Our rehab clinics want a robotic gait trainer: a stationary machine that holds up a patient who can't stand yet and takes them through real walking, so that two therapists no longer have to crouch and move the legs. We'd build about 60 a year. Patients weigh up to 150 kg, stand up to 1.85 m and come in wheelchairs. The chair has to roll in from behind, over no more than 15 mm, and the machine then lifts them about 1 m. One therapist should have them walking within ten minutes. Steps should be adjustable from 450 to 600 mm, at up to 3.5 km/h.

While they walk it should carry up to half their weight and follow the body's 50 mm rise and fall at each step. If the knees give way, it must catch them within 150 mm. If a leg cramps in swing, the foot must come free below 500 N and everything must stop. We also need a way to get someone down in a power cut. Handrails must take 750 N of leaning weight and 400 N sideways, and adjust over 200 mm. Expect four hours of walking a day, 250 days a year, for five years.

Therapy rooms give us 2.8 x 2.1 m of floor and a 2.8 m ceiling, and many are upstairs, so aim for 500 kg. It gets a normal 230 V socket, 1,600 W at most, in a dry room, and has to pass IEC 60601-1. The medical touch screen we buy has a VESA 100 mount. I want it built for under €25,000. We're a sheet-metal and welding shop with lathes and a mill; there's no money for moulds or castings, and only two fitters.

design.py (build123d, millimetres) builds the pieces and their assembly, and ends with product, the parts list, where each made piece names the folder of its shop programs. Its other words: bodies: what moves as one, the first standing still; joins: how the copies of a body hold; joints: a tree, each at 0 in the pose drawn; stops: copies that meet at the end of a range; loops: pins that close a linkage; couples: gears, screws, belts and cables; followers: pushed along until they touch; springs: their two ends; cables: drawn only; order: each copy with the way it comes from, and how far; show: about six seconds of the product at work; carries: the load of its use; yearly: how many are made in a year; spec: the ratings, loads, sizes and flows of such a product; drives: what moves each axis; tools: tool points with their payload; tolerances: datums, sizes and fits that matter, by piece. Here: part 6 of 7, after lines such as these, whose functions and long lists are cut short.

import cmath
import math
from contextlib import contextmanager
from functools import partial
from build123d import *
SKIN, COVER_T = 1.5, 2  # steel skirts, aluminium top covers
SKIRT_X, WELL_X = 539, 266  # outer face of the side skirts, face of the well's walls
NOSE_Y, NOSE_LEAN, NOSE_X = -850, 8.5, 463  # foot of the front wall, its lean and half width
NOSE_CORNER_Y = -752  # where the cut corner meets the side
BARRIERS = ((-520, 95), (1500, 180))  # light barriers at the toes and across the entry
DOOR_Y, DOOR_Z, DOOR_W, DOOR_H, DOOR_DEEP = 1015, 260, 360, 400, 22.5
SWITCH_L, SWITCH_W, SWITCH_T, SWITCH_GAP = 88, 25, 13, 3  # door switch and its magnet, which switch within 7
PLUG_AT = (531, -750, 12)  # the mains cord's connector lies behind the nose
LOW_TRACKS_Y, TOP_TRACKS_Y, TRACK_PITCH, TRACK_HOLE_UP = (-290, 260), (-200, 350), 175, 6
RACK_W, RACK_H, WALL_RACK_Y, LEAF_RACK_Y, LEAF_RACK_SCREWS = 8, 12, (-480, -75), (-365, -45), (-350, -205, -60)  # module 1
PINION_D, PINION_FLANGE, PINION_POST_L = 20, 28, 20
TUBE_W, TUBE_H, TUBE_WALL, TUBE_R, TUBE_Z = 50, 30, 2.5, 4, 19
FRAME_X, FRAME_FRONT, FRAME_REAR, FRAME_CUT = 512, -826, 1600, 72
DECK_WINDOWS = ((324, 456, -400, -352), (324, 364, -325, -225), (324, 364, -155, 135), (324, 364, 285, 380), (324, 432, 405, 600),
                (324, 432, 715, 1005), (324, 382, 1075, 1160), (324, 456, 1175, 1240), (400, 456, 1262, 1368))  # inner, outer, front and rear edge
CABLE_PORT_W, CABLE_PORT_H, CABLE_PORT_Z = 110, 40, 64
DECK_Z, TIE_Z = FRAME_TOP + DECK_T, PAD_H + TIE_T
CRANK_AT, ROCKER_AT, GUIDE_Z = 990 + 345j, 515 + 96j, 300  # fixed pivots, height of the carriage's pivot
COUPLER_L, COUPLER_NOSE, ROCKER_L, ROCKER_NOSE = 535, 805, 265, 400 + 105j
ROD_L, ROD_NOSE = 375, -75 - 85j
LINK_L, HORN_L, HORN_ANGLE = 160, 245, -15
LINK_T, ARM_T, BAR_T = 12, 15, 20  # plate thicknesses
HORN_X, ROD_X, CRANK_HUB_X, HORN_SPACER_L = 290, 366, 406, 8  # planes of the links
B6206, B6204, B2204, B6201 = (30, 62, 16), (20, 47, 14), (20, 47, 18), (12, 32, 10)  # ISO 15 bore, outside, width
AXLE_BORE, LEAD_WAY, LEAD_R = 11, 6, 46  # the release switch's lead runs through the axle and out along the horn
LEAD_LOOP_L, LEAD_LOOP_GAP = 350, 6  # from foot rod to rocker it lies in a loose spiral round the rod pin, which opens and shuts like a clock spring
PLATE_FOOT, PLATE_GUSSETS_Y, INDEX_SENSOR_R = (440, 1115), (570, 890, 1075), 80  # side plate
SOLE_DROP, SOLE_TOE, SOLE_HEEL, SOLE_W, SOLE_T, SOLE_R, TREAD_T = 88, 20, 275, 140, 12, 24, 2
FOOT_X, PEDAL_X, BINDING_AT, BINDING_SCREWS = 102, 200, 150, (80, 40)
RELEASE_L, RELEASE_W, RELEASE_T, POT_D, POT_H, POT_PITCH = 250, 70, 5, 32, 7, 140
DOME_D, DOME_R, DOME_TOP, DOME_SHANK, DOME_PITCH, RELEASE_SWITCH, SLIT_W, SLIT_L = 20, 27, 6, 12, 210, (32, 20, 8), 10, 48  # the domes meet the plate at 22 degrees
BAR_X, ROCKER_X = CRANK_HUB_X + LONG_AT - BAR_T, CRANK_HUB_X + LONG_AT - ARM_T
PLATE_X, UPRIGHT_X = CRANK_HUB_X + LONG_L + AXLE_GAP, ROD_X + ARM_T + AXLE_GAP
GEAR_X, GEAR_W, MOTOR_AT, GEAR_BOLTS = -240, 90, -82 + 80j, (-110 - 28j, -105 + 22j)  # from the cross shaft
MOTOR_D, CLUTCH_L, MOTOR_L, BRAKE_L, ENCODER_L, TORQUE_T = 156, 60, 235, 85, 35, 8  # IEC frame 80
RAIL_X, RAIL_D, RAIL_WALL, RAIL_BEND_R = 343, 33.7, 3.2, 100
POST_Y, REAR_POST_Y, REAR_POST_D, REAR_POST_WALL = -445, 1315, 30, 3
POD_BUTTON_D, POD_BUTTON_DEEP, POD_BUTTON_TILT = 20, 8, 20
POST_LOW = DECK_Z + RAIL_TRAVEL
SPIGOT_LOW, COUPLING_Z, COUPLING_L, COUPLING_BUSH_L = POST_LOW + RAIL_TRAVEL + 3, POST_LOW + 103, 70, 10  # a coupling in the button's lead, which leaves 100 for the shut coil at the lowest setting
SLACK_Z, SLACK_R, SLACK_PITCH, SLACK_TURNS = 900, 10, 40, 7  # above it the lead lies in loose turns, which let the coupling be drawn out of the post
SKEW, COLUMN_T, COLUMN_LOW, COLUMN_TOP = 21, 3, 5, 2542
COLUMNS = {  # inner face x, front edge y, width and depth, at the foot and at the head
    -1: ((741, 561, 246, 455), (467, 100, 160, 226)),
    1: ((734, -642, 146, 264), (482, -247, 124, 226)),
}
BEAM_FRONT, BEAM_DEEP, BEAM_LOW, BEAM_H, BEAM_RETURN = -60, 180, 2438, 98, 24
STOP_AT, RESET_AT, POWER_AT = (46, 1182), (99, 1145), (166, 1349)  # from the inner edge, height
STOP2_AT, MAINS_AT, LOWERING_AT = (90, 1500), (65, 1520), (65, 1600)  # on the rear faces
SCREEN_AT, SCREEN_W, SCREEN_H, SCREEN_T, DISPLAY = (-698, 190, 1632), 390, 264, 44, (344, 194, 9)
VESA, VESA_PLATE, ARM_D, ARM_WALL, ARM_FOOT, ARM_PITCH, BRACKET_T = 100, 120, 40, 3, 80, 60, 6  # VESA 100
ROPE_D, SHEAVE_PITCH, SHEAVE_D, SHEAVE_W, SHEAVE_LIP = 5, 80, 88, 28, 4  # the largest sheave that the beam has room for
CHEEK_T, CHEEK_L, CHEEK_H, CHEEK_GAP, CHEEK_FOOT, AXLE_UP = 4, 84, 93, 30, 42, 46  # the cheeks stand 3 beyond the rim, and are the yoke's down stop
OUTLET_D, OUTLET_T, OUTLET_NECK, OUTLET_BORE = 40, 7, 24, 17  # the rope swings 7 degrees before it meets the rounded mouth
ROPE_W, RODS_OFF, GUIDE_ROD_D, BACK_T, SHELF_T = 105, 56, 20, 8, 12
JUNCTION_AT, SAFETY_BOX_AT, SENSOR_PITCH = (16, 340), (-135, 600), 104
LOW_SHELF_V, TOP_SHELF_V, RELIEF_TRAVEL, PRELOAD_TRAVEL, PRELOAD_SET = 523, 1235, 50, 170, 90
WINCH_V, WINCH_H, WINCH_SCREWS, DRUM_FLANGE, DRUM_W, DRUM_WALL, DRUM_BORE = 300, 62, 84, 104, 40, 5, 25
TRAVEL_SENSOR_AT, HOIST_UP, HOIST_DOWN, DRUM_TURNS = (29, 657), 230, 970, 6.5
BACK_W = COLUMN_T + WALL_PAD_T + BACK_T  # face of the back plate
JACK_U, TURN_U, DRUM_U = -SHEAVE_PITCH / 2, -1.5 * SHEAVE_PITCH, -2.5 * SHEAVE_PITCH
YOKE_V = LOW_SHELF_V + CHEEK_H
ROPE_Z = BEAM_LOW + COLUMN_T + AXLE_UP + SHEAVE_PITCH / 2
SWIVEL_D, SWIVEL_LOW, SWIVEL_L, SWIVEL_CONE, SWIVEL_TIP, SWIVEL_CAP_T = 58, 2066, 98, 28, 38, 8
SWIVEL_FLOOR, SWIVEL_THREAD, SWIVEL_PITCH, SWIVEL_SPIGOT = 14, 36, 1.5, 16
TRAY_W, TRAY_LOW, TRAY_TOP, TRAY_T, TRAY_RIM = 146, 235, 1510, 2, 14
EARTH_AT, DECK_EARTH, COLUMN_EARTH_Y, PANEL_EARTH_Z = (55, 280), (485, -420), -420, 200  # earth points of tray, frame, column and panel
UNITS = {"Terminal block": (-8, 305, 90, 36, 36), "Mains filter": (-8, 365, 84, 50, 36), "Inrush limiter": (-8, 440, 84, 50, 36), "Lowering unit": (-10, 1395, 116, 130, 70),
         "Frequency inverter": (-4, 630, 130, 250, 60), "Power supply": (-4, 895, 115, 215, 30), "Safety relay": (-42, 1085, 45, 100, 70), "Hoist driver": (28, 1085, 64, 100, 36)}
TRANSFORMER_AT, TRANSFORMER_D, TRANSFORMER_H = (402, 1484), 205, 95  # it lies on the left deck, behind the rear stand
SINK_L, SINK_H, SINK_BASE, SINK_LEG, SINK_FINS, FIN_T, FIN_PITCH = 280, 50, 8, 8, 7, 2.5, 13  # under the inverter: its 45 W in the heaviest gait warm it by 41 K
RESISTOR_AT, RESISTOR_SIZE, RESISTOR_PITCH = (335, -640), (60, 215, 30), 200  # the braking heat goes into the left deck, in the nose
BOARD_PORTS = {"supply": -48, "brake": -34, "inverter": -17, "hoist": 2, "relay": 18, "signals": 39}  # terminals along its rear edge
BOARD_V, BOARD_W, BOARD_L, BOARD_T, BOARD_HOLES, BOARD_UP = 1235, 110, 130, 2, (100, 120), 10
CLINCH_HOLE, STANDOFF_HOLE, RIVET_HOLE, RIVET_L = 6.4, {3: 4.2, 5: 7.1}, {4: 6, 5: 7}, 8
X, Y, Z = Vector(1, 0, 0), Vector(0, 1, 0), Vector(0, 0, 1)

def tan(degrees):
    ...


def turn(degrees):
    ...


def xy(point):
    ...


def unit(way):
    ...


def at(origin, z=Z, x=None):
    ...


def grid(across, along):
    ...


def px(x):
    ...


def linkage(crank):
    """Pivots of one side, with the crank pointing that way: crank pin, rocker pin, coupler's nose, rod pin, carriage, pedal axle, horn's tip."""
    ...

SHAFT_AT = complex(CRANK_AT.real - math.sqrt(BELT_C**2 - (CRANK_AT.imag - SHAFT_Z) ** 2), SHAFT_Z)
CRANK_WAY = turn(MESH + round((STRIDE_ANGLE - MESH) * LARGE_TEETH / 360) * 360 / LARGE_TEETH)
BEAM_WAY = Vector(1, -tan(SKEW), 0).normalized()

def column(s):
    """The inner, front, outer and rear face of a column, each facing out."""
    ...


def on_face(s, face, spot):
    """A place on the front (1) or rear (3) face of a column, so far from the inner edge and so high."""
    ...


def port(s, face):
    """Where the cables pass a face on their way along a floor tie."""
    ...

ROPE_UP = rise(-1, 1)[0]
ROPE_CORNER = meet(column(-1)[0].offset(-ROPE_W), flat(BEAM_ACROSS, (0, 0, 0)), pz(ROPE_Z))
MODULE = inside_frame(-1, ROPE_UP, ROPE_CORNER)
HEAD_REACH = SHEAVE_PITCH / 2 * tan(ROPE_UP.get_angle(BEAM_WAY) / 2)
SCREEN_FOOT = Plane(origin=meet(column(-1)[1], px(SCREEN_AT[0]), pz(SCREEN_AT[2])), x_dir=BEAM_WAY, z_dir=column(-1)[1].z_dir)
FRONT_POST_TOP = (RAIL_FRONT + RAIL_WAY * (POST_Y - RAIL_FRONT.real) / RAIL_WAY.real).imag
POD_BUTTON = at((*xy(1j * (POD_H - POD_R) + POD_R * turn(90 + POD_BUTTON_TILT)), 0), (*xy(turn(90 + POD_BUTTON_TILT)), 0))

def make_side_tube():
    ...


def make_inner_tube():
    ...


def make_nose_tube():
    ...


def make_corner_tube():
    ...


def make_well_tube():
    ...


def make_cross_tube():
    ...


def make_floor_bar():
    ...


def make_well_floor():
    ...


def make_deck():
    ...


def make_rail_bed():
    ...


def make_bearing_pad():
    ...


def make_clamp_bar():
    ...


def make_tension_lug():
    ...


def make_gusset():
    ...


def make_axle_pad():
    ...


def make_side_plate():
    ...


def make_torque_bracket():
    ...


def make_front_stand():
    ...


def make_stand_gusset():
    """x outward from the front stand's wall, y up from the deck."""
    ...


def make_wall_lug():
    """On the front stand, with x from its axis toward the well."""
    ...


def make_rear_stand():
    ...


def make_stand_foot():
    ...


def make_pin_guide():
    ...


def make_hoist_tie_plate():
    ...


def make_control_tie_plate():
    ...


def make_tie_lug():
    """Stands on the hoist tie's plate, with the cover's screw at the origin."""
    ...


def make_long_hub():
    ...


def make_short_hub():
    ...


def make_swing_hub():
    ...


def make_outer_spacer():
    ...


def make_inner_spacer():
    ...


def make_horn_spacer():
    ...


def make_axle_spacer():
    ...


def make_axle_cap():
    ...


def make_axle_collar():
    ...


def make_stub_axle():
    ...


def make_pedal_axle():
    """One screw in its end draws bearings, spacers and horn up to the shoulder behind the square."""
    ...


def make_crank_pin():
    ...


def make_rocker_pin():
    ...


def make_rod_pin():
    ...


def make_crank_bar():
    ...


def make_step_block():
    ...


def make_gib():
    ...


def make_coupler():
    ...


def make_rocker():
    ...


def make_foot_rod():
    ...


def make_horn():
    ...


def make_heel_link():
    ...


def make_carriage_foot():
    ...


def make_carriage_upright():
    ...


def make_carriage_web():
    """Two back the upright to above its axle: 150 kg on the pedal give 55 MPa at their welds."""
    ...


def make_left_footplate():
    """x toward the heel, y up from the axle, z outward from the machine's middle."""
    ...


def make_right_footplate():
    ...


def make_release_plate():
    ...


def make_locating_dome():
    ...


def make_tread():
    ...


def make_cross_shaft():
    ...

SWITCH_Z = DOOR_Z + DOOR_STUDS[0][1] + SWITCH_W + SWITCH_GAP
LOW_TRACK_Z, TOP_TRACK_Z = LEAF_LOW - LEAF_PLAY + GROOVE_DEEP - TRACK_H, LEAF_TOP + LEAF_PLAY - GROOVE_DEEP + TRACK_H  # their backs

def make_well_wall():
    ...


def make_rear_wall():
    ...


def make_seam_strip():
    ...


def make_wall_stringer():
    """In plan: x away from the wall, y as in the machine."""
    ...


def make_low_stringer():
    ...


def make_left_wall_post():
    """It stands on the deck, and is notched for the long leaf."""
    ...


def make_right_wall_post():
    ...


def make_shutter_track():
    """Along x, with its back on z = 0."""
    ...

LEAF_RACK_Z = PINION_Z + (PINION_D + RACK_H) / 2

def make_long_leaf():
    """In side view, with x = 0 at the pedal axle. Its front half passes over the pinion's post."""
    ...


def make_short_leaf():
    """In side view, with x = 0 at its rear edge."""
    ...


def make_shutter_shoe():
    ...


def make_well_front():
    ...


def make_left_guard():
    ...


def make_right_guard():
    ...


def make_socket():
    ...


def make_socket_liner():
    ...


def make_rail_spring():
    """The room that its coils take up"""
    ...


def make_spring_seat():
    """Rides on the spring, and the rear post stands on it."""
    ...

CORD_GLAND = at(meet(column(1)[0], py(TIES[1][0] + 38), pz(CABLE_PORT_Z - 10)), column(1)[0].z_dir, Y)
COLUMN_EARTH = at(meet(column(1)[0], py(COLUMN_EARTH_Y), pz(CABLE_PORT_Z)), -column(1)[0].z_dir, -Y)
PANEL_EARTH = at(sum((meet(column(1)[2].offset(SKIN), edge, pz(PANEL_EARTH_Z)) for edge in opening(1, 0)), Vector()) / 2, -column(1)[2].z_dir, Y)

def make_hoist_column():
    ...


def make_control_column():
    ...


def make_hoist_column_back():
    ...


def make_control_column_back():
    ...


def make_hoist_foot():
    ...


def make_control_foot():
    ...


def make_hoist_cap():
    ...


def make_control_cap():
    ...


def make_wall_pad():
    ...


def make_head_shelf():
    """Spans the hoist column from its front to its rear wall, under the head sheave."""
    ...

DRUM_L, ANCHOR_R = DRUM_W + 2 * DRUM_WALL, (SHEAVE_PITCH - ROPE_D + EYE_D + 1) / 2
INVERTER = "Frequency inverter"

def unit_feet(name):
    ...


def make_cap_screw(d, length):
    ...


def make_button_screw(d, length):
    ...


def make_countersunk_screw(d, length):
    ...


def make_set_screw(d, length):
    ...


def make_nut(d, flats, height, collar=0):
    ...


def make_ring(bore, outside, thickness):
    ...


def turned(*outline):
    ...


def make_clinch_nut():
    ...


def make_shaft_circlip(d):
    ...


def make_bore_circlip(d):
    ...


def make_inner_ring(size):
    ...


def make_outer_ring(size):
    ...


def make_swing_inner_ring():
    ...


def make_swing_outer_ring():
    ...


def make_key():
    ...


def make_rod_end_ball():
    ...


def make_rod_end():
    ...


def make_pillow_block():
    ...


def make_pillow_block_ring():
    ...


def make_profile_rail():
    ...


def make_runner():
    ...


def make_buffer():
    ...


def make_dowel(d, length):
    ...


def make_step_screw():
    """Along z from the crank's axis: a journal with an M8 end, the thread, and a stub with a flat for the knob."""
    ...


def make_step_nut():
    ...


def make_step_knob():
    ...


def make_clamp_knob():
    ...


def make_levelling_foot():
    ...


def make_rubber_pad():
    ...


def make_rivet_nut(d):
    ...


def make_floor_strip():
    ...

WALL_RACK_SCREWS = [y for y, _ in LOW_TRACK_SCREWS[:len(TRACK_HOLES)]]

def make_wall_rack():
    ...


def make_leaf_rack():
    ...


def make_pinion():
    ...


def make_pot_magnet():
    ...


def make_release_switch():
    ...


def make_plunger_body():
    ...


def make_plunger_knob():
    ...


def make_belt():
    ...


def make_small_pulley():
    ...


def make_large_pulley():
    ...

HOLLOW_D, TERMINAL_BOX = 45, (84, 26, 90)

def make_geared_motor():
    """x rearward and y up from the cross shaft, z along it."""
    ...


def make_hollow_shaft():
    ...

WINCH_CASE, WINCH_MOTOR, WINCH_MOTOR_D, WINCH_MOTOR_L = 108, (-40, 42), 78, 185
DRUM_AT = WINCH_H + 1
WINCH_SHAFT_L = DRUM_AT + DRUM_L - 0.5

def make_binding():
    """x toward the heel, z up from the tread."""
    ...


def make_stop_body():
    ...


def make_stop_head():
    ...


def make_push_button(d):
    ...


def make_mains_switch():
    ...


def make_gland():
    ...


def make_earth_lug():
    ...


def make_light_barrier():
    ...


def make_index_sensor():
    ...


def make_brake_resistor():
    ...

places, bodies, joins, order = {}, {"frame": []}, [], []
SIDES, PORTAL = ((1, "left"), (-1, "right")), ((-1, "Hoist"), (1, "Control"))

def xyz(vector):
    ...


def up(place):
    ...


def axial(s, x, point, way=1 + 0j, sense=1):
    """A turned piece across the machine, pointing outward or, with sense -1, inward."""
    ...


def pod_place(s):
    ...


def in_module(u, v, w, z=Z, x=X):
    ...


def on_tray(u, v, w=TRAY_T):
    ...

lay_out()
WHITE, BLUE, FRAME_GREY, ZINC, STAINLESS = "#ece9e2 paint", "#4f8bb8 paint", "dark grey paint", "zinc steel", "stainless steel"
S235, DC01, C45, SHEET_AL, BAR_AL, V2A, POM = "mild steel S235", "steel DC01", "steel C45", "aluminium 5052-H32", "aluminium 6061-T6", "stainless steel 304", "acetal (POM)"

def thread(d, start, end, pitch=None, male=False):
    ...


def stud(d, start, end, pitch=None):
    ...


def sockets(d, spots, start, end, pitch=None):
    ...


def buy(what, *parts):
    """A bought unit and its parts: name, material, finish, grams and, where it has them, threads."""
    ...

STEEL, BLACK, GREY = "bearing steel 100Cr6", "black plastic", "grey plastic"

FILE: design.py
buy("shaft-mounted geared brake motor 230 V 1100 W 1400 rpm, gearbox 14:1, 100 N m, friction clutch that slips at 140 N m, hollow shaft 30, spring brake 24 V, encoder",
    ("Geared motor", "aluminium A380", "#6f7c86 paint", 27000, sockets(10, map(xy, GEAR_BOLTS), 0, 20)), ("Hollow shaft", C45, "bright steel", 700))
buy("self-locking worm gear motor 24 V 250 W, 9.5 rpm, 120 N m (holds 300 N m), with brake and limit switches",
    ("Winch motor", "aluminium A380", "#6f7c86 paint", 6200, sockets(8, grid(WINCH_SCREWS, WINCH_SCREWS), 0, 14)), ("Winch shaft", C45, "bright steel", 600, sockets(10, [(0, 0)], WINCH_SHAFT_L, WINCH_SHAFT_L - 22)))
buy("self-locking bevel gear jack with lead screw Tr16 x 4, 2.5 kN, stroke 170, with a stop collar",
    ("Jack case", "aluminium A380", "aluminium", 650), ("Jack input", C45, "bright steel", 35), ("Jack screw", C45, "bright steel", 400, stud(12, -32, 0)))
buy("load pin 12 mm, 10 kN, 24 V, 4-20 mA", ("Load pin", STAINLESS, STAINLESS, 90, stud(12, -55, -36)))
buy("magnetic linear position sensor 60 mm, 24 V, 0-10 V", ("Travel sensor", "PA6", BLACK, 60))
buy("position magnet 26 x 14 x 8 for that sensor", ("Position magnet", "PA6", BLACK, 8))
buy("sensor junction box, 6 plugs, 24 V 4 A", ("Junction box", "PA6", GREY, 110))
buy("passive safety junction box, 6 two-channel plugs, 24 V 2 A, with a 25-core trunk", ("Safety box", "PA6", "yellow plastic", 110))
buy("keyed M8 cable coupling, 4 poles, 24 V 3 A, with a coiled lead 16 across, 90 long when shut and 450 when drawn out", ("Lead coupling", "PA6", BLACK, 12))
buy("mains plug IEC 60320 E, 230 V 10 A, with earth", ("Mains plug", "PA6", BLACK, 30))
buy("dogbone toggle 28 x 12 for a spliced eye in 5 mm rope, 25 kN", ("Rope toggle", STAINLESS, STAINLESS, 17))
buy("gait training harness, 150 kg, with four lifting straps and leg loops", ("Harness", "polyester webbing and padded fabric", "black fabric", 2200))
buy("foot binding with two ratchet straps", ("Binding", "PA6", BLACK, 750))
buy("medical touch panel PC 15.6 inch, 24 V 40 W, VESA 100, wireless", ("Screen case", "PC-ABS", "#eef1f5 plastic", 3700, sockets(4, grid(VESA, VESA), -SCREEN_T, 10 - SCREEN_T)),
    ("Display", "glass", "#b9c2c0 paint", 500), ("Key bar", "glass", "#3c4650 plastic", 30))
buy("one-piece emergency stop for a 22 mm hole, mushroom 40, 2 NC, 24 V 3 A", ("Stop button", "PA6", BLACK, 42, stud(22, 0, -13, 1.5)), ("Stop button head", "PA6", "red plastic", 14))
buy("stainless push button for a 22 mm hole, 24 V 2 A", ("Power button", STAINLESS, STAINLESS, 30, stud(22, 0, -14, 1.5)))
buy("hold-to-run push button for a 22 mm hole, 24 V 2 A", ("Lowering button", STAINLESS, STAINLESS, 30, stud(22, 0, -14, 1.5)))
buy("lit push button for a 12 mm hole, 24 V 1 A", ("Reset button", "PA6", "#5a4038 plastic", 9, stud(12, 0, -14, 1)))
buy("flat sealed push button 20 mm, 2 NC, 24 V 1 A, with a lead 1 m long", ("Rail button", "PA6", "#2f9be0 plastic", 12))
buy("main switch 22 mm, 2-pole, 230 V 16 A", ("Mains switch", "PA6", BLACK, 50, stud(22, 0, -13, 1.5)))
buy("rubber grommet for a 12 mm hole in 5 mm plate", ("Cable bush", "rubber", "black rubber", 1))
buy("rubber cable bung for a 27 mm bore and a 10 mm cable", ("Coupling bush", "rubber", "black rubber", 8))
for d, hole in RIVET_HOLE.items():
    buy(f"flush knurled blind rivet nut M{d} for a {hole} mm hole", (f"Rivet nut M{d}", ZINC, ZINC, 1, sockets(d, [(0, 0)], 0, -RIVET_L)))
buy("self-adhesive rubber strip 30 x 8, 500 long", ("Floor strip", "rubber", "black rubber", 145))
buy("rack and pinion set, module 1, acetal: two racks 8 x 12 and a flanged pinion of 20 teeth", ("Pinion", POM, "white plastic", 5),
    ("Wall rack", POM, "white plastic", 55, sockets(4, [(y, LOW_TRACK_Z + TRACK_HOLE_UP) for y in WALL_RACK_SCREWS], 0, RACK_W)),
    ("Leaf rack", POM, "white plastic", 43, sockets(3, [(y, LEAF_RACK_Z) for y in LEAF_RACK_SCREWS], 0, RACK_W)))
buy("flat pot magnet 32 x 7, 200 N on a 5 mm plate", ("Pot magnet", "mild steel", "chrome", 41))
buy("flat inductive safety switch 32 x 20 x 8, 2 channels, 24 V, opens at 2 mm, with a 3 mm drag-chain lead", ("Release switch", "PA6", "yellow plastic", 15))

buy("extruded heat sink 130 x 280 x 50, black anodised, 0.9 K/W", ("Heat sink", "aluminium 6063-T6", "black paint", 1820,
    [thread(4, (u - UNITS[INVERTER][0], v - UNITS[INVERTER][1], z), (u - UNITS[INVERTER][0], v - UNITS[INVERTER][1], end)) for u, v in unit_feet(INVERTER) for z, end in ((0, 10), (SINK_H, SINK_H - 10))]))
buy("aluminium-housed brake resistor 100 ohm 300 W, with thermal switch", ("Brake resistor", "aluminium 6063-T6", "aluminium", 550))
buy("coded magnetic safety switch 88 x 25 x 13, 2 contacts, 24 V", ("Door switch", "PA6", BLACK, 40))
buy("self-adhesive foam pad 88 x 14 x 30 with a felt face", ("Door glide", "foam", "black fabric", 3))
buy("coded magnet 88 x 25 x 13", ("Door magnet", "PA6", BLACK, 45))
buy("detent pin 10 x 240 with knob and sprung ball", ("Rail pin", STAINLESS, STAINLESS, 165))
buy("panel nut M22 x 1.5", ("Panel nut M22", "PA6", GREY, 4, sockets(22, [(0, 0)], 0, 6, 1.5)))
buy("light barrier M12, one end of a through-beam pair, 24 V 1 W", ("Light barrier", "PA6", BLACK, 25, stud(12, 0, -36, 1)))
buy("inductive proximity switch M12, 24 V", ("Index sensor", "brass", "chrome", 25, stud(12, 0, -40, 1)))
buy("toroidal isolating transformer 230 V 2000 VA, with potted centre and self-resetting thermal switch", ("Isolating transformer", "PC-ABS V0", BLACK, 14000))
for name, what, finish, grams in (("Terminal block", "mains terminal block 230 V 16 A, with two slow fuses 8 A and earth", GREY, 120), ("Mains filter", "medical mains filter 230 V 10 A", ZINC, 300),
                                  ("Inrush limiter", "inrush current limiter 230 V 16 A", GREY, 120),
                                  ("Frequency inverter", "flat cold-plate frequency inverter 230 V 1500 W, power factor 0.97, 7 A (10.5 A peak), with brake chopper, encoder and index inputs and safe torque off", GREY, 1400),
                                  ("Power supply", "medical power supply 230 V to 24 V 450 W, 18.7 A", "aluminium", 760), ("Safety relay", "safety relay 24 V, 11 two-channel inputs, contacts 16 A", "yellow plastic", 300),
                                  ("Hoist driver", "DC motor driver 24 V 15 A (30 A peak), with brake output", BLACK, 200),
                                  ("Lowering unit", "emergency lowering unit with a sealed lead battery 24 V 2.9 Ah, fuse, charger and change-over relay 20 A", GREY, 2600)):
    buy(what, (name, "PC-ABS V0", finish, grams))


# ---- Rope and cables

cables, EARTH, ROPE = [], "#9bbf2a plastic", "#a9adb2 plastic"


def cable(d, *points, finish="black rubber", moving=(), coils=None):
    """Straight runs from point to point, with round corners. moving: the body, or the pair of bodies, that carries each of the first runs.
    coils: by the number of a run, the turns that take its place."""
    points = [Vector(p) for p in points]
    through = []
    for k, (a, b) in enumerate(zip(points, points[1:])):
        way, bend = (b - a).normalized(), min(4 * d, 0.48 * (b - a).length)
        body = moving[k] if k < len(moving) else "frame"
        ends = (a + way * bend * (k > 0), b - way * bend * (k < len(points) - 2))
        through += (coils or {}).get(k) or [[on, xyz(p), xyz(way)] for on, p in zip(body if isinstance(body, tuple) else (body, body), ends)]
    cables.append({"d": d, "finish": finish, "through": through})


def coil(place, r, pitch, spots):
    """Turns of a lead about the z axis of a place. spots: the body that carries each point, and its angle."""
    way = at((0, 0, 0), (0, math.tau * r, pitch))
    marks = [(body, place * Rot(0, 0, angle) * Pos(r, 0, pitch * angle / 360) * way) for body, angle in spots]
    return [[body, xyz(mark.position), xyz(up(mark))] for body, mark in marks]


def reeve_rope():
    """One braided HMPE rope, which has no wires to break on small sheaves: it breaks at 23 kN, 13 times its load. It comes spliced and proof-loaded, and is changed yearly."""
    r, along, across = SHEAVE_PITCH / 2, MODULE.y_dir, MODULE.x_dir
    spot = lambda u, v: in_module(u, v, ROPE_W).position
    top, low = TOP_SHELF_V + AXLE_UP, YOKE_V - AXLE_UP
    wound = [(turn(90 + 360 * k), BACK_W + DRUM_AT + DRUM_WALL + DRUM_W - ROPE_D * (0.5 + k)) for k in (0.03, 0.125, *[q / 4 for q in range(1, round(4 * DRUM_TURNS) + 1)])]
    turns = [(in_module(DRUM_U + r * way.real, WINCH_V + r * way.imag, w).position, along * way.real - across * way.imag) for way, w in wound]
    anchor = in_module(DRUM_U, WINCH_V + ANCHOR_R, BACK_W + DRUM_AT + DRUM_L + 2).position
    cables.append({"d": ROPE_D, "finish": ROPE, "through": [["drum", xyz(point), xyz(way)] for point, way in [(anchor, -MODULE.z_dir), (anchor - MODULE.z_dir * (DRUM_WALL + 1), -MODULE.z_dir), *turns]]})
    runs = [("frame", *turns[-1]), ("frame", in_module(DRUM_U + r, WINCH_V, wound[-1][1] - 1).position, along),
            ("frame", spot(TURN_U - r, top), along), ("frame", spot(TURN_U, top + r), across), ("frame", spot(TURN_U + r, top), -along),
            ("yoke", spot(JACK_U - r, low), -along), ("yoke", spot(JACK_U, low - r), across), ("yoke", spot(JACK_U + r, low), along),
            ("frame", ROPE_CORNER - ROPE_UP * HEAD_REACH, ROPE_UP), ("frame", ROPE_CORNER + BEAM_WAY * HEAD_REACH, BEAM_WAY),
            ("frame", Z * ROPE_Z - BEAM_WAY * r, BEAM_WAY), ("frame", Z * (ROPE_Z - r), -Z), ("frame", Z * (BEAM_LOW - OUTLET_T), -Z),
            ("swivel", Z * (SWIVEL_LOW + SWIVEL_L + SWIVEL_CAP_T), -Z), ("swivel", Z * (SWIVEL_LOW + SWIVEL_L - SWIVEL_SPIGOT - 2), -Z)]
    cables.append({"d": ROPE_D, "finish": ROPE, "through": [[body, xyz(point), xyz(way)] for body, point, way in runs]})


def release_lead(s, hand):
    """From the switch in the sole through axle and horn, along foot rod and rocker, and down from the rocker's pivot. Gives its points, the bodies that carry its runs, and its spiral."""
    _, b, _, q, c, m, g = linkage(CRANK_WAY * s)
    pedal, rod, rocker = (f"{hand} {name}" for name in ("pedal", "foot rod", "rocker"))
    on = lambda origin, way: lambda x, point: Vector(s * x, *xy(origin + way * point))
    sole, horn = on(m, unit(g - m) * turn(-HORN_ANGLE)), on(m, unit(g - m))
    on_rod, on_rocker, fixed = on(c, unit(q - c)), on(ROCKER_AT, unit(b - ROCKER_AT)), on(0j, 1)
    switch, cheek, edge, face, nose = complex(BINDING_AT, -SOLE_DROP), PEDAL_X - SOLE_T, ROD_X + ARM_T / 2, ROCKER_X - 2, unit(ROCKER_NOSE)
    fold = math.degrees(cmath.phase((q - ROCKER_AT) / (q - c))) % 360
    angles = [(rod, angle) for angle in range(0, 271, 45)] + [(rocker, fold + angle) for angle in range(240, 541, 60)]
    wrap, start = angles[-1][1], ROD_X + ARM_T + LEAD_LOOP_GAP
    r = LEAD_LOOP_L / math.radians(wrap)
    spiral = coil(axial(1, s * start, q, unit(q - c) * -1j), r, s * (face - start) * 360 / wrap, angles)
    runs = {pedal: [sole(FOOT_X + RELEASE_SWITCH[1] / 2, switch - 5j), sole(FOOT_X + RELEASE_W / 2 + 2, switch - 5j), sole(FOOT_X + SLIT_L - 3, switch + 3.5j), sole(cheek - 18, switch + 3.5j),
                    sole(cheek - 3, switch - 25 + 25j), horn(cheek - 3, 50), horn(cheek - 14, 20), horn(cheek - 14, -3), horn(HORN_X + 3.5, -3), horn(HORN_X + 2, LEAD_R + 1), horn(HORN_X + ARM_T + 14, LEAD_R + 1)],
            rod: [on_rod(ROD_X - 28, ROD_NOSE + 66 * turn(-25)), on_rod(edge, ROD_NOSE + 58 * turn(-30)), on_rod(edge, 50 - 39j), on_rod(edge, ROD_L - 110 - 26j), on_rod(start, ROD_L - 55 - r * 1j), on_rod(start, ROD_L - r * 1j)],
            rocker: [on_rocker(face, ROCKER_NOSE + nose * r * 1j), on_rocker(face, ROCKER_NOSE + nose * (-120 + 22j)), on_rocker(face, nose * 70), on_rocker(face - 8, 0), on_rocker(face - 30, 0)],
            "frame": [fixed(face - 45, ROCKER_AT - 30 - 20j), fixed(face - 45, complex(PLATE_FOOT[0] - 44, DECK_Z + 2)), fixed(FRAME_X - 6, complex(PLATE_FOOT[0] - 44, DECK_Z + 2))]}
    bodies = [body for body, points in runs.items() for _ in points]
    return [point for points in runs.values() for point in points], list(zip(bodies, bodies[1:])), {bodies.index(rocker) - 1: spiral}


def wire_up():
    """Cables are tied to walls and decks every 150 mm, and the ties aren't drawn"""
    tray = lambda u, v, w: on_tray(u, v, w).position
    module = lambda u, v, w: in_module(u, v, w).position
    behind = lambda place, *depths: [place.position - up(place) * depth for depth in depths]

    def tap(name, dv, lane):
        """From a terminal on the tray out to a lane along its front or rear edge."""
        if name in BOARD_PORTS:
            v, w = BOARD_V + BOARD_PORTS[name], BOARD_UP + BOARD_T + 6
            return [tray(BOARD_W / 2 - 4, v, w), tray(lane[0] - 8, v, w + 2), tray(lane[0], v - 20, lane[1])]
        u, v, wide, _, high = UNITS[name]
        if name == INVERTER:
            return [tray(u + math.copysign(wide / 2, lane[0]), v + dv, SINK_H + 24), tray(lane[0], v + dv, SINK_H + 24), tray(lane[0], v + dv + math.copysign(50, dv), lane[1])]
        return [tray(u + math.copysign(wide / 2, lane[0]), v + dv, min(lane[1], high - 8)), tray(lane[0], v + dv, lane[1])]

    def drop(name, u, w, lane):
        """A thick cable leaves a unit's lower end straight, and sweeps out to its lane."""
        end = UNITS[name][1] - UNITS[name][3] / 2
        return [tray(u, end, w), tray(u, end - 80, w), tray(lane[0], end - 200, lane[1])]

    def link(d, one, other, lane, finish=GREY):
        cable(d, *tap(*one, lane), *tap(*other, lane)[::-1], finish=finish)

    def bridge(d, one, other, u, w):
        """Between two units that face each other."""
        (_, low, _, a, _), (_, high, _, b, _) = UNITS[one], UNITS[other]
        cable(d, tray(u, low + a / 2, w), tray(u, high - b / 2, w), finish=GREY)

    def downward(lane, slot):
        """Down the control column, along its floor tie and into the housing."""
        y, z = port(1, column(1)[0]).position.Y + slot[0], CABLE_PORT_Z + slot[1]
        return [tray(lane[0], 200, lane[1]), Vector(COLUMNS[1][0][0] + 25 + lane[1], y, z), Vector(FRAME_X + slot[0] / 2 - 8, y, z)]

    def nose(slot, x):
        """Round the front of the housing, as far as x."""
        out, z = slot[0] / 2, CABLE_PORT_Z + slot[1]
        return [Vector(FRAME_X + out - 8, NOSE_CORNER_Y + 12, z), Vector(NOSE_X - 20 + out, FRAME_FRONT + 18 - out, z), Vector(x, FRAME_FRONT + 18 - out, z)]

    def hoistward(slot):
        """Along the right side and its floor tie, into the hoist column."""
        ends = [port(-1, face).position + Y * slot[0] + Z * slot[1] for face in (px(-SKIRT_X), column(-1)[0])]
        way = (ends[1] - ends[0]).normalized()
        return [ends[0] - way * (16 - slot[0] / 5), ends[1] + way * 50]

    def across(slot):
        right = hoistward(slot)
        return nose(slot, 20 - NOSE_X) + [Vector(right[0].X, NOSE_CORNER_Y + 12, right[0].Z)] + right

    cord = CORD_GLAND.position
    cable(8, Vector(PLUG_AT) + Y * 62, (PLUG_AT[0] + 6, -664, 6), (605, -682, 4), (700, -660, 4), (680, -628, 4), (625, -604, 8), (635, cord.Y, cord.Z - 9), *behind(CORD_GLAND, -26, 45),
          tray(-8, 200, 22), tray(-8, UNITS["Terminal block"][1] - 18, 22))
    cable(3, tray(30, UNITS["Terminal block"][1] - 18, 20), tray(30, EARTH_AT[1] - 46, 20), tray(EARTH_AT[0], EARTH_AT[1] - 46, 5), tray(EARTH_AT[0], EARTH_AT[1] - 14, 5), finish=EARTH)
    terminal = lambda u: [tray(u, UNITS["Terminal block"][1] - 18, 16), tray(u, 190, 22)]
    lug = lambda place, t: [(place * Pos(0, -y, t + 3)).position for y in (32, 14)]
    cable(3, *terminal(8), *lug(COLUMN_EARTH, COLUMN_T), finish=EARTH)
    cable(3, *terminal(-24)[:1], tray(-24, 215, 30), tray(-24, 130, 50), tray(-10, 110, 100), *lug(PANEL_EARTH, SKIN), finish=EARTH)
    way_in = downward((16, 22), (2, 10))
    cable(3, terminal(16)[0], *way_in, Vector(DECK_EARTH[0], way_in[2].Y, way_in[2].Z), *lug(Pos(*DECK_EARTH, 0), DECK_Z), finish=EARTH)
    switch = on_face(1, 3, MAINS_AT)
    for name, lane, off in (("Terminal block", (66, 62), -4), ("Mains filter", (76, 62), 4)):
        cable(6, *tap(name, 8, lane), tray(lane[0], TRAY_TOP - 40, lane[1]), *[p + BEAM_WAY * off for p in behind(switch, 70, 40)], finish=GREY)
    bridge(6, "Mains filter", "Inrush limiter", -8, 18)
    for start, lane, slot, x, angle in ((("Inrush limiter", 0), (-82, 24), (16, 9), 519, -50), (("Frequency inverter", -100), (-94, 28), (30, 9), 526, -40)):  # to the transformer and back
        way_in, end = downward(lane, slot), complex(*TRANSFORMER_AT) + TRANSFORMER_D / 2 * turn(angle)
        cable(6, *tap(*start, lane), *way_in[:2], (x, way_in[2].Y, way_in[2].Z), (x, end.imag + (x - end.real) * tan(angle), 62), (*xy(end), 62), finish=GREY)
    (_, low, _, a, _), (_, high, _, b, top) = UNITS[INVERTER], UNITS["Power supply"]
    cable(6, tray(-10, low + a / 2, SINK_H + 20), tray(-10, high - b / 2 + 20, SINK_H + 20), tray(-10, high - b / 2 + 20, top + TRAY_T), finish=GREY)
    lane, slot, (x, y) = (-76, 56), (24, -2), RESISTOR_AT
    way_in, end = downward(lane, slot), y + RESISTOR_PITCH - RESISTOR_SIZE[1] / 2 - 2
    cable(6, *tap(INVERTER, -80, lane), *way_in, (FRAME_X - 25, end + 55, DECK_Z + 4), (x + 18, end + 55, DECK_Z + 4), (x + 18, end + 25, DECK_Z + 16), (x + 18, end, DECK_Z + 16), finish=GREY)
    bridge(6, "Power supply", "Safety relay", -27, 20)
    cable(6, tray(-19.5, 1060, 18), tray(-4, 1060, 18), finish=GREY)  # safety relay to hoist driver
    link(4, ("Power supply", 90), ("supply", 0), (72, 20))
    link(4, ("Frequency inverter", 70), ("inverter", 0), (84, 20))
    link(4, ("Hoist driver", 30), ("hoist", 0), (78, 28))
    link(4, ("Power supply", 70), ("Lowering unit", -50), (66, 24))
    bridge(8, "Hoist driver", "Lowering unit", 40, 32)
    cable(4, *behind(on_face(1, 3, LOWERING_AT), 30, 75), tray(0, TRAY_TOP, 50), tray(0, UNITS["Lowering unit"][1] + UNITS["Lowering unit"][3] / 2, 50), finish=GREY)
    over = lambda v, lane: [tray(UNITS["Safety relay"][0] + UNITS["Safety relay"][2] / 2, v, lane[1]), tray(lane[0], v, lane[1])]
    cable(4, *over(1125, (70, 44)), *tap("relay", 0, (70, 44))[::-1], finish=GREY)
    cable(4, *over(1045, (64, 52)), *tap("Frequency inverter", 50, (64, 52))[::-1], finish=GREY)
    for spot, deep, u in ((STOP_AT, 47, -50), (RESET_AT, 30, -34)):
        tail, bend = behind(on_face(1, 1, spot), deep, deep + 20)
        cable(4, tail, bend, tray(u, 1152, 50 + spot[0] / 8), tray(u, 1135, 50 + spot[0] / 8), finish=GREY)

    motor = SHAFT_AT + MOTOR_AT
    box = Vector(GEAR_X + GEAR_W + CLUTCH_L + 40 + TERMINAL_BOX[2], motor.real, motor.imag - MOTOR_D / 2 - 13)
    for d, start, lane, slot, dy in ((10, partial(drop, INVERTER, 40, SINK_H + 26), (70, 34), (-42, -10), -16), (5, partial(tap, "brake", 0), (90, 30), (-28, -10), 14)):
        end = box + Y * dy
        cable(d, *start(lane), *downward(lane, slot), *nose(slot, end.X + 150), end + X * 70, end)
    end, lane, slot = Vector(GEAR_X + GEAR_W + CLUTCH_L + MOTOR_L + BRAKE_L + ENCODER_L / 2, *xy(motor - 29)), (82, 38), (-42, 8)
    cable(6, *tap("Frequency inverter", -45, lane), *downward(lane, slot), *nose(slot, end.X), end - Y * 28, end, finish=GREY)
    lane, slot = (76, 49), (-12, -10)
    cable(11, *drop("Lowering unit", 30, 52, lane), *downward(lane, slot), *across(slot), module(DRUM_U, 150, BACK_W + 30), module(DRUM_U, WINCH_V - WINCH_CASE / 2 - 5, BACK_W + 30))
    lane, slot = (90, 44), (-12, 8)
    cable(9, *tap("signals", 0, lane), *downward(lane, slot), *across(slot), module(JUNCTION_AT[0], 180, BACK_W + 18), module(JUNCTION_AT[0], JUNCTION_AT[1] - 45, BACK_W + 18), finish=GREY)

    def plug(k):
        """Out of the junction box's front to a lane in the corner of the hoist column."""
        v, w = JUNCTION_AT[1] - 36 + 8 * k, BACK_W + 8 + 7 * (k % 3)
        return [module(JUNCTION_AT[0] + 17, v, w), module(56 + 8 * (k // 3), v, w)], lambda v: module(56 + 8 * (k // 3), v, w)

    def safe(du, w):
        """Up the hoist column into the safety box."""
        u, v = SAFETY_BOX_AT[0] + du, SAFETY_BOX_AT[1] - 45
        return [module(u + 16, 150, w), module(u + 16, v - 130, w), module(u, v - 40, w), module(u, v, w)]

    lane, slot = (-88, 44), (-27, 8)
    cable(8, *tap("Safety relay", -20, lane), *downward(lane, slot), *across(slot), *safe(0, 44), finish="yellow plastic")
    u, v = SAFETY_BOX_AT[0], SAFETY_BOX_AT[1] + 45
    cable(4, *behind(on_face(-1, 3, STOP2_AT), 47, 70), module(u - 40, 1400, 36), module(u - 40, v + 120, 36), module(u, v + 40, 40), module(u, v, 40), finish=GREY)
    floor = DECK_Z + 2.5
    for k, (y, z) in enumerate(BARRIERS):
        for s in (-1, 1):
            x, low = s * (FRAME_X + 4 + 6 * k), floor + TRANSFORMER_H * (s > 0 and y > REAR_POST_Y)
            run = [Vector(s * (WELL_X + 36), y, z), Vector(s * (WELL_X + 58), y, z), Vector(s * (WELL_X + 70), y + 12, low), Vector(x, y + 12, low), Vector(x, y + 40 - 200 * k, floor)]
            if s > 0:
                lane = (84 - 20 * k, 56)
                cable(4, *run[:4 + k], *downward(lane, (14 + 14 * k, -14))[::-1], *over(1075 + 15 * k, lane)[::-1], finish=GREY)
            else:
                way_in = hoistward((-30 + 60 * k, -14))
                cable(4, *run, Vector(x, way_in[0].Y + 40 * (2 * k - 1), floor), *way_in, *safe(24 * k - 12, 33), finish=GREY)
    for s, hand in SIDES:
        x, y = s * (SKIRT_X - SKIN - SWITCH_T / 2), DOOR_Y - DOOR_W / 2 - 10
        run = [Vector(x, DOOR_Y - SWITCH_L / 2, SWITCH_Z), Vector(x, y, SWITCH_Z), Vector(x, y, floor + 12)]
        rest = [*downward((92, 54), (42, -14))[::-1], *over(1060, (92, 54))[::-1]] if s > 0 else [*hoistward((16, -14)), *safe(-12, 46)]
        cable(4, *run, *rest, finish=GREY)
        x, y, body = s * RAIL_X, DECK_WINDOWS[0][2], f"{hand} handrail"
        slack = coil(at((x, POST_Y, SLACK_Z), -Z, Y), SLACK_R, SLACK_PITCH, [(body, angle) for angle in range(0, 360 * SLACK_TURNS + 1, 90)])
        ends = [(x, POST_Y, z) for z in (SLACK_Z + SLACK_PITCH / 2, SLACK_Z - SLACK_PITCH * (SLACK_TURNS + 0.5), COUPLING_Z + COUPLING_L)]
        cable(3, *behind(pod_place(s) * POD_BUTTON, POD_BUTTON_DEEP, 21), (x, POST_Y + 5, FRONT_POST_TOP - RAIL_D), *ends, finish=GREY, moving=[body] * 5, coils={3: slack})
        run = [Vector(x, POST_Y, COUPLING_Z), Vector(x, POST_Y, POST_LOW), Vector(x, POST_Y, DECK_Z + 12), Vector(x, POST_Y, TUBE_Z - 6),
               Vector(x + s * 20, y + 20, TUBE_Z - 6), Vector(x + s * 60, y + 24, floor + 3), Vector(s * (FRAME_X - 2), y + 24, floor)]
        if s > 0:
            way_in = downward((74, 64), (0, -14))
            rest = [Vector(run[-1].X, way_in[2].Y + 20, floor + 6), *way_in[::-1], *over(1105, (74, 64))[::-1]]
        else:
            way_in = hoistward((-42, -14))
            rest = [Vector(run[-1].X, way_in[0].Y - 30, floor + 6), *way_in, *safe(12, 46)]
        cable(3, *run, *rest, finish=GREY, moving=[body])
        run, carriers, spiral = release_lead(s, hand)
        if s > 0:
            way_in = downward((84, 66), (8, -3))
            rest = [Vector(run[-1].X, way_in[2].Y + 40, floor + 6), *way_in[::-1], *over(1115, (84, 66))[::-1]]
        else:
            way_in = hoistward((4, -14))
            rest = [Vector(run[-1].X, way_in[0].Y - 30, floor + 6), *way_in, *safe(0, 32)]
        cable(3, *run, *rest, finish="yellow plastic", moving=carriers, coils=spiral)
        x, (y, z) = s * (FRAME_X + 16), xy(CRANK_AT - 1j * INDEX_SENSOR_R)
        run = [Vector(s * (PLATE_X + 32), y, z), Vector(x, y, z), Vector(x, y - 60, floor + 6)]
        if s > 0:
            rest = [*downward((-80, 36), (43, 0))[::-1], *tap("Frequency inverter", -60, (-80, 36))[::-1]]
        else:
            start, lane = plug(0)
            rest = [*hoistward((42, -14)), lane(150), *start[::-1]]
        cable(4, *run, *rest, finish=GREY)
    start, lane = plug(1)
    cable(4, *start, lane(TRAVEL_SENSOR_AT[1]), module(TRAVEL_SENSOR_AT[0] + 9, TRAVEL_SENSOR_AT[1], BACK_W + 8), finish=GREY)
    (start, lane), top = plug(2), TOP_SHELF_V + AXLE_UP
    head = ROPE_W - CHEEK_GAP / 2 - CHEEK_T - 14
    cable(4, *start, lane(top + 60), module(TURN_U, top + 60, head - 30), module(TURN_U, top, head - 30), module(TURN_U, top, head), finish=GREY)
    (start, lane), (tail, bend) = plug(5), behind(on_face(-1, 1, POWER_AT), 30, 48)
    cable(4, *start, lane(MODULE.to_local_coords(bend).Y), bend, tail, finish=GREY)
    start, lane = plug(4)
    inside = SCREEN_FOOT.origin + Y * 40
    cable(6, *start, lane(MODULE.to_local_coords(inside).Y - 90), inside, Vector(SCREEN_AT) + Y * SCREEN_T, finish=GREY)


reeve_rope()
wire_up()


if __name__ == "__main__":
    assembly = Compound(children=[
        *[place * piece for piece in [make_nose_tube()] for place in places["Nose tube"]],  # Nose tube
        *[place * piece for piece in [make_corner_tube()] for place in places["Corner tube"]],  # Corner tube
        *[place * piece for piece in [make_side_tube()] for place in places["Side tube"]],  # Side tube
        *[place * piece for piece in [make_inner_tube()] for place in places["Inner tube"]],  # Inner tube
        *[place * piece for piece in [make_cross_tube()] for place in places["Cross tube"]],  # Cross tube
        *[place * piece for piece in [make_control_tie_plate()] for place in places["Control tie plate"]],  # Control tie plate
        *[place * piece for piece in [make_deck()] for place in places["Deck"]],  # Deck
        *[place * piece for piece in [make_rail_bed()] for place in places["Rail bed"]],  # Rail bed
        *[place * piece for piece in [make_bearing_pad()] for place in places["Bearing pad"]],  # Bearing pad
        *[place * piece for piece in [make_tension_lug()] for place in places["Tension lug"]],  # Tension lug
        *[place * piece for piece in [make_side_plate()] for place in places["Side plate"]],  # Side plate
        *[place * piece for piece in [make_axle_pad()] for place in places["Axle pad"]],  # Axle pad
        *[place * piece for piece in [make_gusset()] for place in places["Gusset"]],  # Gusset
        *[place * piece for piece in [make_front_stand()] for place in places["Front stand"]],  # Front stand
        *[place * piece for piece in [make_stand_gusset()] for place in places["Stand gusset"]],  # Stand gusset
        *[place * piece for piece in [make_wall_lug()] for place in places["Wall lug"]],  # Wall lug
        *[place * piece for piece in [make_stand_foot()] for place in places["Stand foot"]],  # Stand foot
        *[place * piece for piece in [make_rear_stand()] for place in places["Rear stand"]],  # Rear stand
        *[place * piece for piece in [make_pin_guide()] for place in places["Pin guide"]],  # Pin guide
        *[place * piece for piece in [make_hoist_tie_plate()] for place in places["Hoist tie plate"]],  # Hoist tie plate
        *[place * piece for piece in [make_tie_lug()] for place in places["Tie lug"]],  # Tie lug
        *[place * piece for piece in [make_well_tube()] for place in places["Well tube"]],  # Well tube
        *[place * piece for piece in [make_torque_bracket()] for place in places["Torque bracket"]],  # Torque bracket
        *[place * piece for piece in [make_floor_bar()] for place in places["Floor bar"]],  # Floor bar
        *[place * piece for piece in [make_rivet_nut(5)] for place in places["Rivet nut M5"]],  # Rivet nut M5
        *[place * piece for piece in [make_rubber_pad()] for place in places["Rubber pad"]],  # Rubber pad
        *[place * piece for piece in [make_levelling_foot()] for place in places["Levelling foot"]],  # Levelling foot
        *[place * piece for piece in [make_nut(10, 16, 8.4)] for place in places["Nut M10"]],  # Nut M10
        *[place * piece for piece in [make_well_floor()] for place in places["Well floor"]],  # Well floor
        *[place * piece for piece in [make_floor_strip()] for place in places["Floor strip"]],  # Floor strip
        *[place * piece for piece in [make_ring(5.3, 10, 0.6)] for place in places["Serrated washer M5"]],  # Serrated washer M5
        *[place * piece for piece in [make_earth_lug()] for place in places["Earth lug"]],  # Earth lug
        *[place * piece for piece in [make_cap_screw(5, 6)] for place in places["Screw M5x6"]],  # Screw M5x6
        *[place * piece for piece in [make_countersunk_screw(4, 8)] for place in places["Countersunk screw M4x8"]],  # Countersunk screw M4x8
        *[place * piece for piece in [make_brake_resistor()] for place in places["Brake resistor"]],  # Brake resistor
        *[place * piece for piece in [make_clamp_bar()] for place in places["Clamp bar"]],  # Clamp bar
        *[place * piece for piece in [make_cross_shaft()] for place in places["Cross shaft"]],  # Cross shaft
        *[place * piece for piece in [make_key()] for place in places["Key"]],  # Key
        *[place * piece for piece in [make_geared_motor()] for place in places["Geared motor"]],  # Geared motor
        *[place * piece for piece in [make_hollow_shaft()] for place in places["Hollow shaft"]],  # Hollow shaft
        *[place * piece for piece in [make_pillow_block()] for place in places["Pillow block"]],  # Pillow block
        *[place * piece for piece in [make_pillow_block_ring()] for place in places["Pillow block ring"]],  # Pillow block ring
        *[place * piece for piece in [make_set_screw(6, 5)] for place in places["Set screw M6x5"]],  # Set screw M6x5
        *[place * piece for piece in [make_small_pulley()] for place in places["Small pulley"]],  # Small pulley
        *[place * piece for piece in [make_set_screw(8, 16)] for place in places["Set screw M8x16"]],  # Set screw M8x16
        *[place * piece for piece in [make_ring(13, 30, 6)] for place in places["Thick washer M12"]],  # Thick washer M12
        *[place * piece for piece in [make_cap_screw(12, 35)] for place in places["Screw M12x35"]],  # Screw M12x35
        *[place * piece for piece in [make_ring(10.5, 20, 2)] for place in places["Washer M10"]],  # Washer M10
        *[place * piece for piece in [make_cap_screw(10, 25)] for place in places["Screw M10x25"]],  # Screw M10x25
        *[place * piece for piece in [make_nut(8, 13, 6.8)] for place in places["Nut M8"]],  # Nut M8
        *[place * piece for piece in [make_cap_screw(8, 35)] for place in places["Screw M8x35"]],  # Screw M8x35
        *[place * piece for piece in [make_set_screw(8, 45)] for place in places["Set screw M8x45"]],  # Set screw M8x45
        *[place * piece for piece in [make_profile_rail()] for place in places["Profile rail"]],  # Profile rail
        *[place * piece for piece in [make_runner()] for place in places["Runner"]],  # Runner
        *[place * piece for piece in [make_cap_screw(8, 25)] for place in places["Screw M8x25"]],  # Screw M8x25
        *[place * piece for piece in [make_buffer()] for place in places["Buffer"]],  # Buffer
        *[place * piece for piece in [make_carriage_foot()] for place in places["Carriage foot"]],  # Carriage foot
        *[place * piece for piece in [make_carriage_upright()] for place in places["Carriage upright"]],  # Carriage upright
        *[place * piece for piece in [make_carriage_web()] for place in places["Carriage web"]],  # Carriage web
        *[place * piece for piece in [make_cap_screw(8, 20)] for place in places["Screw M8x20"]],  # Screw M8x20
        *[place * piece for piece in [make_button_screw(8, 25)] for place in places["Button screw M8x25"]],  # Button screw M8x25
        *[place * piece for piece in [make_stub_axle()] for place in places["Stub axle"]],  # Stub axle
        *[place * piece for piece in [make_crank_bar()] for place in places["Crank bar"]],  # Crank bar
        *[place * piece for piece in [make_long_hub()] for place in places["Long hub"]],  # Long hub
        *[place * piece for piece in [make_outer_ring(B6206)] for place in places["Outer ring 6206"]],  # Outer ring 6206
        *[place * piece for piece in [make_inner_ring(B6206)] for place in places["Inner ring 6206"]],  # Inner ring 6206
        *[place * piece for piece in [make_outer_spacer()] for place in places["Outer spacer"]],  # Outer spacer

        *[place * piece for piece in [make_inner_spacer()] for place in places["Inner spacer"]],  # Inner spacer
        *[place * piece for piece in [make_bore_circlip(62)] for place in places["Bore circlip 62"]],  # Bore circlip 62
        *[place * piece for piece in [make_large_pulley()] for place in places["Large pulley"]],  # Large pulley
        *[place * piece for piece in [make_cap_screw(8, 40)] for place in places["Screw M8x40"]],  # Screw M8x40
        *[place * piece for piece in [make_step_block()] for place in places["Step block"]],  # Step block
        *[place * piece for piece in [make_dowel(4, 12)] for place in places["Dowel 4x12"]],  # Dowel 4x12
        *[place * piece for piece in [make_gib()] for place in places["Gib"]],  # Gib
        *[place * piece for piece in [make_step_screw()] for place in places["Step screw"]],  # Step screw
        *[place * piece for piece in [make_step_nut()] for place in places["Step nut"]],  # Step nut
        *[place * piece for piece in [make_ring(8.4, 16, 1.6)] for place in places["Washer M8"]],  # Washer M8
        *[place * piece for piece in [make_nut(8, 13, 9.2, 2.4)] for place in places["Lock nut M8"]],  # Lock nut M8
        *[place * piece for piece in [make_step_knob()] for place in places["Step knob"]],  # Step knob
        *[place * piece for piece in [make_set_screw(4, 6)] for place in places["Set screw M4x6"]],  # Set screw M4x6
        *[place * piece for piece in [make_clamp_knob()] for place in places["Clamp knob"]],  # Clamp knob
        *[place * piece for piece in [make_crank_pin()] for place in places["Crank pin"]],  # Crank pin
        *[place * piece for piece in [make_ring(8.4, 24, 2)] for place in places["Large washer M8"]],  # Large washer M8
        *[place * piece for piece in [make_button_screw(8, 12)] for place in places["Button screw M8x12"]],  # Button screw M8x12
        *[place * piece for piece in [make_plunger_body()] for place in places["Plunger body"]],  # Plunger body
        *[place * piece for piece in [make_plunger_knob()] for place in places["Plunger knob"]],  # Plunger knob
        *[place * piece for piece in [make_shaft_circlip(30)] for place in places["Shaft circlip 30"]],  # Shaft circlip 30
        *[place * piece for piece in [make_belt()] for place in places["Belt"]],  # Belt
        *[place * piece for piece in [make_rocker()] for place in places["Rocker"]],  # Rocker
        *[place * piece for piece in [make_rocker_pin()] for place in places["Rocker pin"]],  # Rocker pin
        *[place * piece for piece in [make_ring(10.5, 30, 2.5)] for place in places["Large washer M10"]],  # Large washer M10
        *[place * piece for piece in [make_cap_screw(10, 20)] for place in places["Screw M10x20"]],  # Screw M10x20
        *[place * piece for piece in [make_coupler()] for place in places["Coupler"]],  # Coupler
        *[place * piece for piece in [make_short_hub()] for place in places["Short hub"]],  # Short hub
        *[place * piece for piece in [make_outer_ring(B6204)] for place in places["Outer ring 6204"]],  # Outer ring 6204
        *[place * piece for piece in [make_inner_ring(B6204)] for place in places["Inner ring 6204"]],  # Inner ring 6204
        *[place * piece for piece in [make_bore_circlip(47)] for place in places["Bore circlip 47"]],  # Bore circlip 47
        *[place * piece for piece in [make_cap_screw(6, 16)] for place in places["Screw M6x16"]],  # Screw M6x16
        *[place * piece for piece in [make_rod_pin()] for place in places["Rod pin"]],  # Rod pin
        *[place * piece for piece in [make_shaft_circlip(20)] for place in places["Shaft circlip 20"]],  # Shaft circlip 20
        *[place * piece for piece in [make_heel_link()] for place in places["Heel link"]],  # Heel link
        *[place * piece for piece in [make_nut(12, 18, 6)] for place in places["Thin nut M12"]],  # Thin nut M12
        *[place * piece for piece in [make_rod_end()] for place in places["Rod end"]],  # Rod end
        *[place * piece for piece in [make_rod_end_ball()] for place in places["Rod end ball"]],  # Rod end ball
        *[place * piece for piece in [make_foot_rod()] for place in places["Foot rod"]],  # Foot rod
        *[place * piece for piece in [make_swing_hub()] for place in places["Swing hub"]],  # Swing hub
        *[place * piece for piece in [make_swing_outer_ring()] for place in places["Outer ring 2204"]],  # Outer ring 2204
        *[place * piece for piece in [make_swing_inner_ring()] for place in places["Inner ring 2204"]],  # Inner ring 2204
        *[place * piece for piece in [make_axle_cap()] for place in places["Axle cap"]],  # Axle cap
        *[place * piece for piece in [make_axle_spacer()] for place in places["Axle spacer"]],  # Axle spacer
        *[place * piece for piece in [make_well_wall()] for place in places["Well wall"]],  # Well wall
        *[place * piece for piece in [make_seam_strip()] for place in places["Seam strip"]],  # Seam strip
        *[place * piece for piece in [make_rear_wall()] for place in places["Rear wall"]],  # Rear wall
        *[place * piece for piece in [make_left_wall_post()] for place in places["Left wall post"]],  # Left wall post
        *[place * piece for piece in [make_right_wall_post()] for place in places["Right wall post"]],  # Right wall post
        *[place * piece for piece in [make_wall_stringer()] for place in places["Wall stringer"]],  # Wall stringer
        *[place * piece for piece in [make_low_stringer()] for place in places["Low stringer"]],  # Low stringer
        *[place * piece for piece in [turned((0, 0), (4, 0), (4, 18, 0.48), (0, 18))] for place in places["Track stud"]],  # Track stud
        *[place * piece for piece in [make_shutter_track()] for place in places["Shutter track"]],  # Shutter track
        *[place * piece for piece in [make_nut(4, 7, 3.2)] for place in places["Nut M4"]],  # Nut M4
        *[place * piece for piece in [make_short_leaf()] for place in places["Short leaf"]],  # Short leaf
        *[place * piece for piece in [make_ring(3, STANDOFF_HOLE[3], PINION_POST_L)] for place in places["Standoff M3x20"]],  # Standoff M3x20
        *[place * piece for piece in [make_long_leaf()] for place in places["Long leaf"]],  # Long leaf
        *[place * piece for piece in [make_shutter_shoe()] for place in places["Shutter shoe"]],  # Shutter shoe
        *[place * piece for piece in [make_leaf_rack()] for place in places["Leaf rack"]],  # Leaf rack
        *[place * piece for piece in [make_button_screw(3, 8)] for place in places["Button screw M3x8"]],  # Button screw M3x8
        *[place * piece for piece in [make_wall_rack()] for place in places["Wall rack"]],  # Wall rack
        *[place * piece for piece in [make_button_screw(4, 20)] for place in places["Button screw M4x20"]],  # Button screw M4x20
        *[place * piece for piece in [make_pinion()] for place in places["Pinion"]],  # Pinion
        *[place * piece for piece in [make_clinch_nut()] for place in places["Clinch nut M5"]],  # Clinch nut M5
        *[place * piece for piece in [make_left_guard()] for place in places["Left guard"]],  # Left guard
        *[place * piece for piece in [make_ring(5, STANDOFF_HOLE[5], 40)] for place in places["Standoff M5x40"]],  # Standoff M5x40
        *[place * piece for piece in [make_button_screw(5, 8)] for place in places["Button screw M5x8"]],  # Button screw M5x8
        *[place * piece for piece in [make_light_barrier()] for place in places["Light barrier"]],  # Light barrier
        *[place * piece for piece in [make_nut(12, 18, 6)] for place in places["Thin nut M12x1"]],  # Thin nut M12x1
        *[place * piece for piece in [make_pedal_axle()] for place in places["Pedal axle"]],  # Pedal axle
        *[place * piece for piece in [make_axle_collar()] for place in places["Axle collar"]],  # Axle collar
        *[place * piece for piece in [make_countersunk_screw(10, 25)] for place in places["Countersunk screw M10x25"]],  # Countersunk screw M10x25
        *[place * piece for piece in [make_horn_spacer()] for place in places["Horn spacer"]],  # Horn spacer
        *[place * piece for piece in [make_dowel(10, 20)] for place in places["Dowel 10x20"]],  # Dowel 10x20
        *[place * piece for piece in [make_horn()] for place in places["Horn"]],  # Horn
        *[place * piece for piece in [make_cap_screw(12, 55)] for place in places["Screw M12x55"]],  # Screw M12x55
        *[place * piece for piece in [make_nut(12, 18, 14.4, 3.6)] for place in places["Lock nut M12"]],  # Lock nut M12
        *[place * piece for piece in [make_left_footplate()] for place in places["Left footplate"]],  # Left footplate
        *[place * piece for piece in [make_locating_dome()] for place in places["Locating dome"]],  # Locating dome
        *[place * piece for piece in [make_pot_magnet()] for place in places["Pot magnet"]],  # Pot magnet
        *[place * piece for piece in [make_release_switch()] for place in places["Release switch"]],  # Release switch
        *[place * piece for piece in [make_release_plate()] for place in places["Release plate"]],  # Release plate
        *[place * piece for piece in [make_button_screw(8, 20)] for place in places["Button screw M8x20"]],  # Button screw M8x20
        *[place * piece for piece in [make_tread()] for place in places["Tread"]],  # Tread
        *[place * piece for piece in [make_binding()] for place in places["Binding"]],  # Binding
        *[place * piece for piece in [make_button_screw(6, 16)] for place in places["Button screw M6x16"]],  # Button screw M6x16
        *[place * piece for piece in [make_right_guard()] for place in places["Right guard"]],  # Right guard
        *[place * piece for piece in [make_right_footplate()] for place in places["Right footplate"]],  # Right footplate
        *[place * piece for piece in [make_hoist_column()] for place in places["Hoist column"]],  # Hoist column
        *[place * piece for piece in [make_wall_pad()] for place in places["Wall pad"]],  # Wall pad
        *[place * piece for piece in [make_head_shelf()] for place in places["Head shelf"]],  # Head shelf
        *[place * piece for piece in [make_hoist_column_back()] for place in places["Hoist column back"]],  # Hoist column back
        *[place * piece for piece in [make_hoist_foot()] for place in places["Hoist foot"]],  # Hoist foot
        *[place * piece for piece in [make_hoist_cap()] for place in places["Hoist cap"]],  # Hoist cap
        *[place * piece for piece in [make_stop_body()] for place in places["Stop button"]],  # Stop button
        *[place * piece for piece in [make_stop_head()] for place in places["Stop button head"]],  # Stop button head
        *[place * piece for piece in [make_nut(22, 27, 6)] for place in places["Panel nut M22"]],  # Panel nut M22
        *[place * piece for piece in [make_push_button(22)] for place in places["Power button"]],  # Power button
        *[place * piece for piece in [make_cap_screw(12, 20)] for place in places["Screw M12x20"]],  # Screw M12x20
        *[place * piece for piece in [make_control_column()] for place in places["Control column"]],  # Control column
        *[place * piece for piece in [make_control_column_back()] for place in places["Control column back"]],  # Control column back
        *[place * piece for piece in [make_control_foot()] for place in places["Control foot"]],  # Control foot
        *[place * piece for piece in [make_control_cap()] for place in places["Control cap"]],  # Control cap
        *[place * piece for piece in [make_mains_switch()] for place in places["Mains switch"]],  # Mains switch
        *[place * piece for piece in [make_push_button(22)] for place in places["Lowering button"]],  # Lowering button
        *[place * piece for piece in [make_gland()] for place in places["Cable gland"]],  # Cable gland
        *[place * piece for piece in [make_nut(16, 24, 8)] for place in places["Gland nut"]],  # Gland nut
        *[place * piece for piece in [turned((0, 0), (5, 0), (5, 12, 0.55), (0, 12))] for place in places["Earth stud"]],  # Earth stud
        *[place * piece for piece in [make_nut(5, 8, 4.7)] for place in places["Nut M5"]],  # Nut M5
        *[place * piece for piece in [make_index_sensor()] for place in places["Index sensor"]],  # Index sensor
        *[place * piece for piece in [make_well_front()] for place in places["Well front"]],  # Well front
        *[place * piece for piece in [make_socket()] for place in places["Socket"]],  # Socket
        *[place * piece for piece in [make_socket_liner()] for place in places["Socket liner"]],  # Socket liner
        *[place * piece for piece in [make_rail_spring()] for place in places["Rail spring"]],  # Rail spring
        *[place * piece for piece in [make_spring_seat()] for place in places["Spring seat"]],  # Spring seat
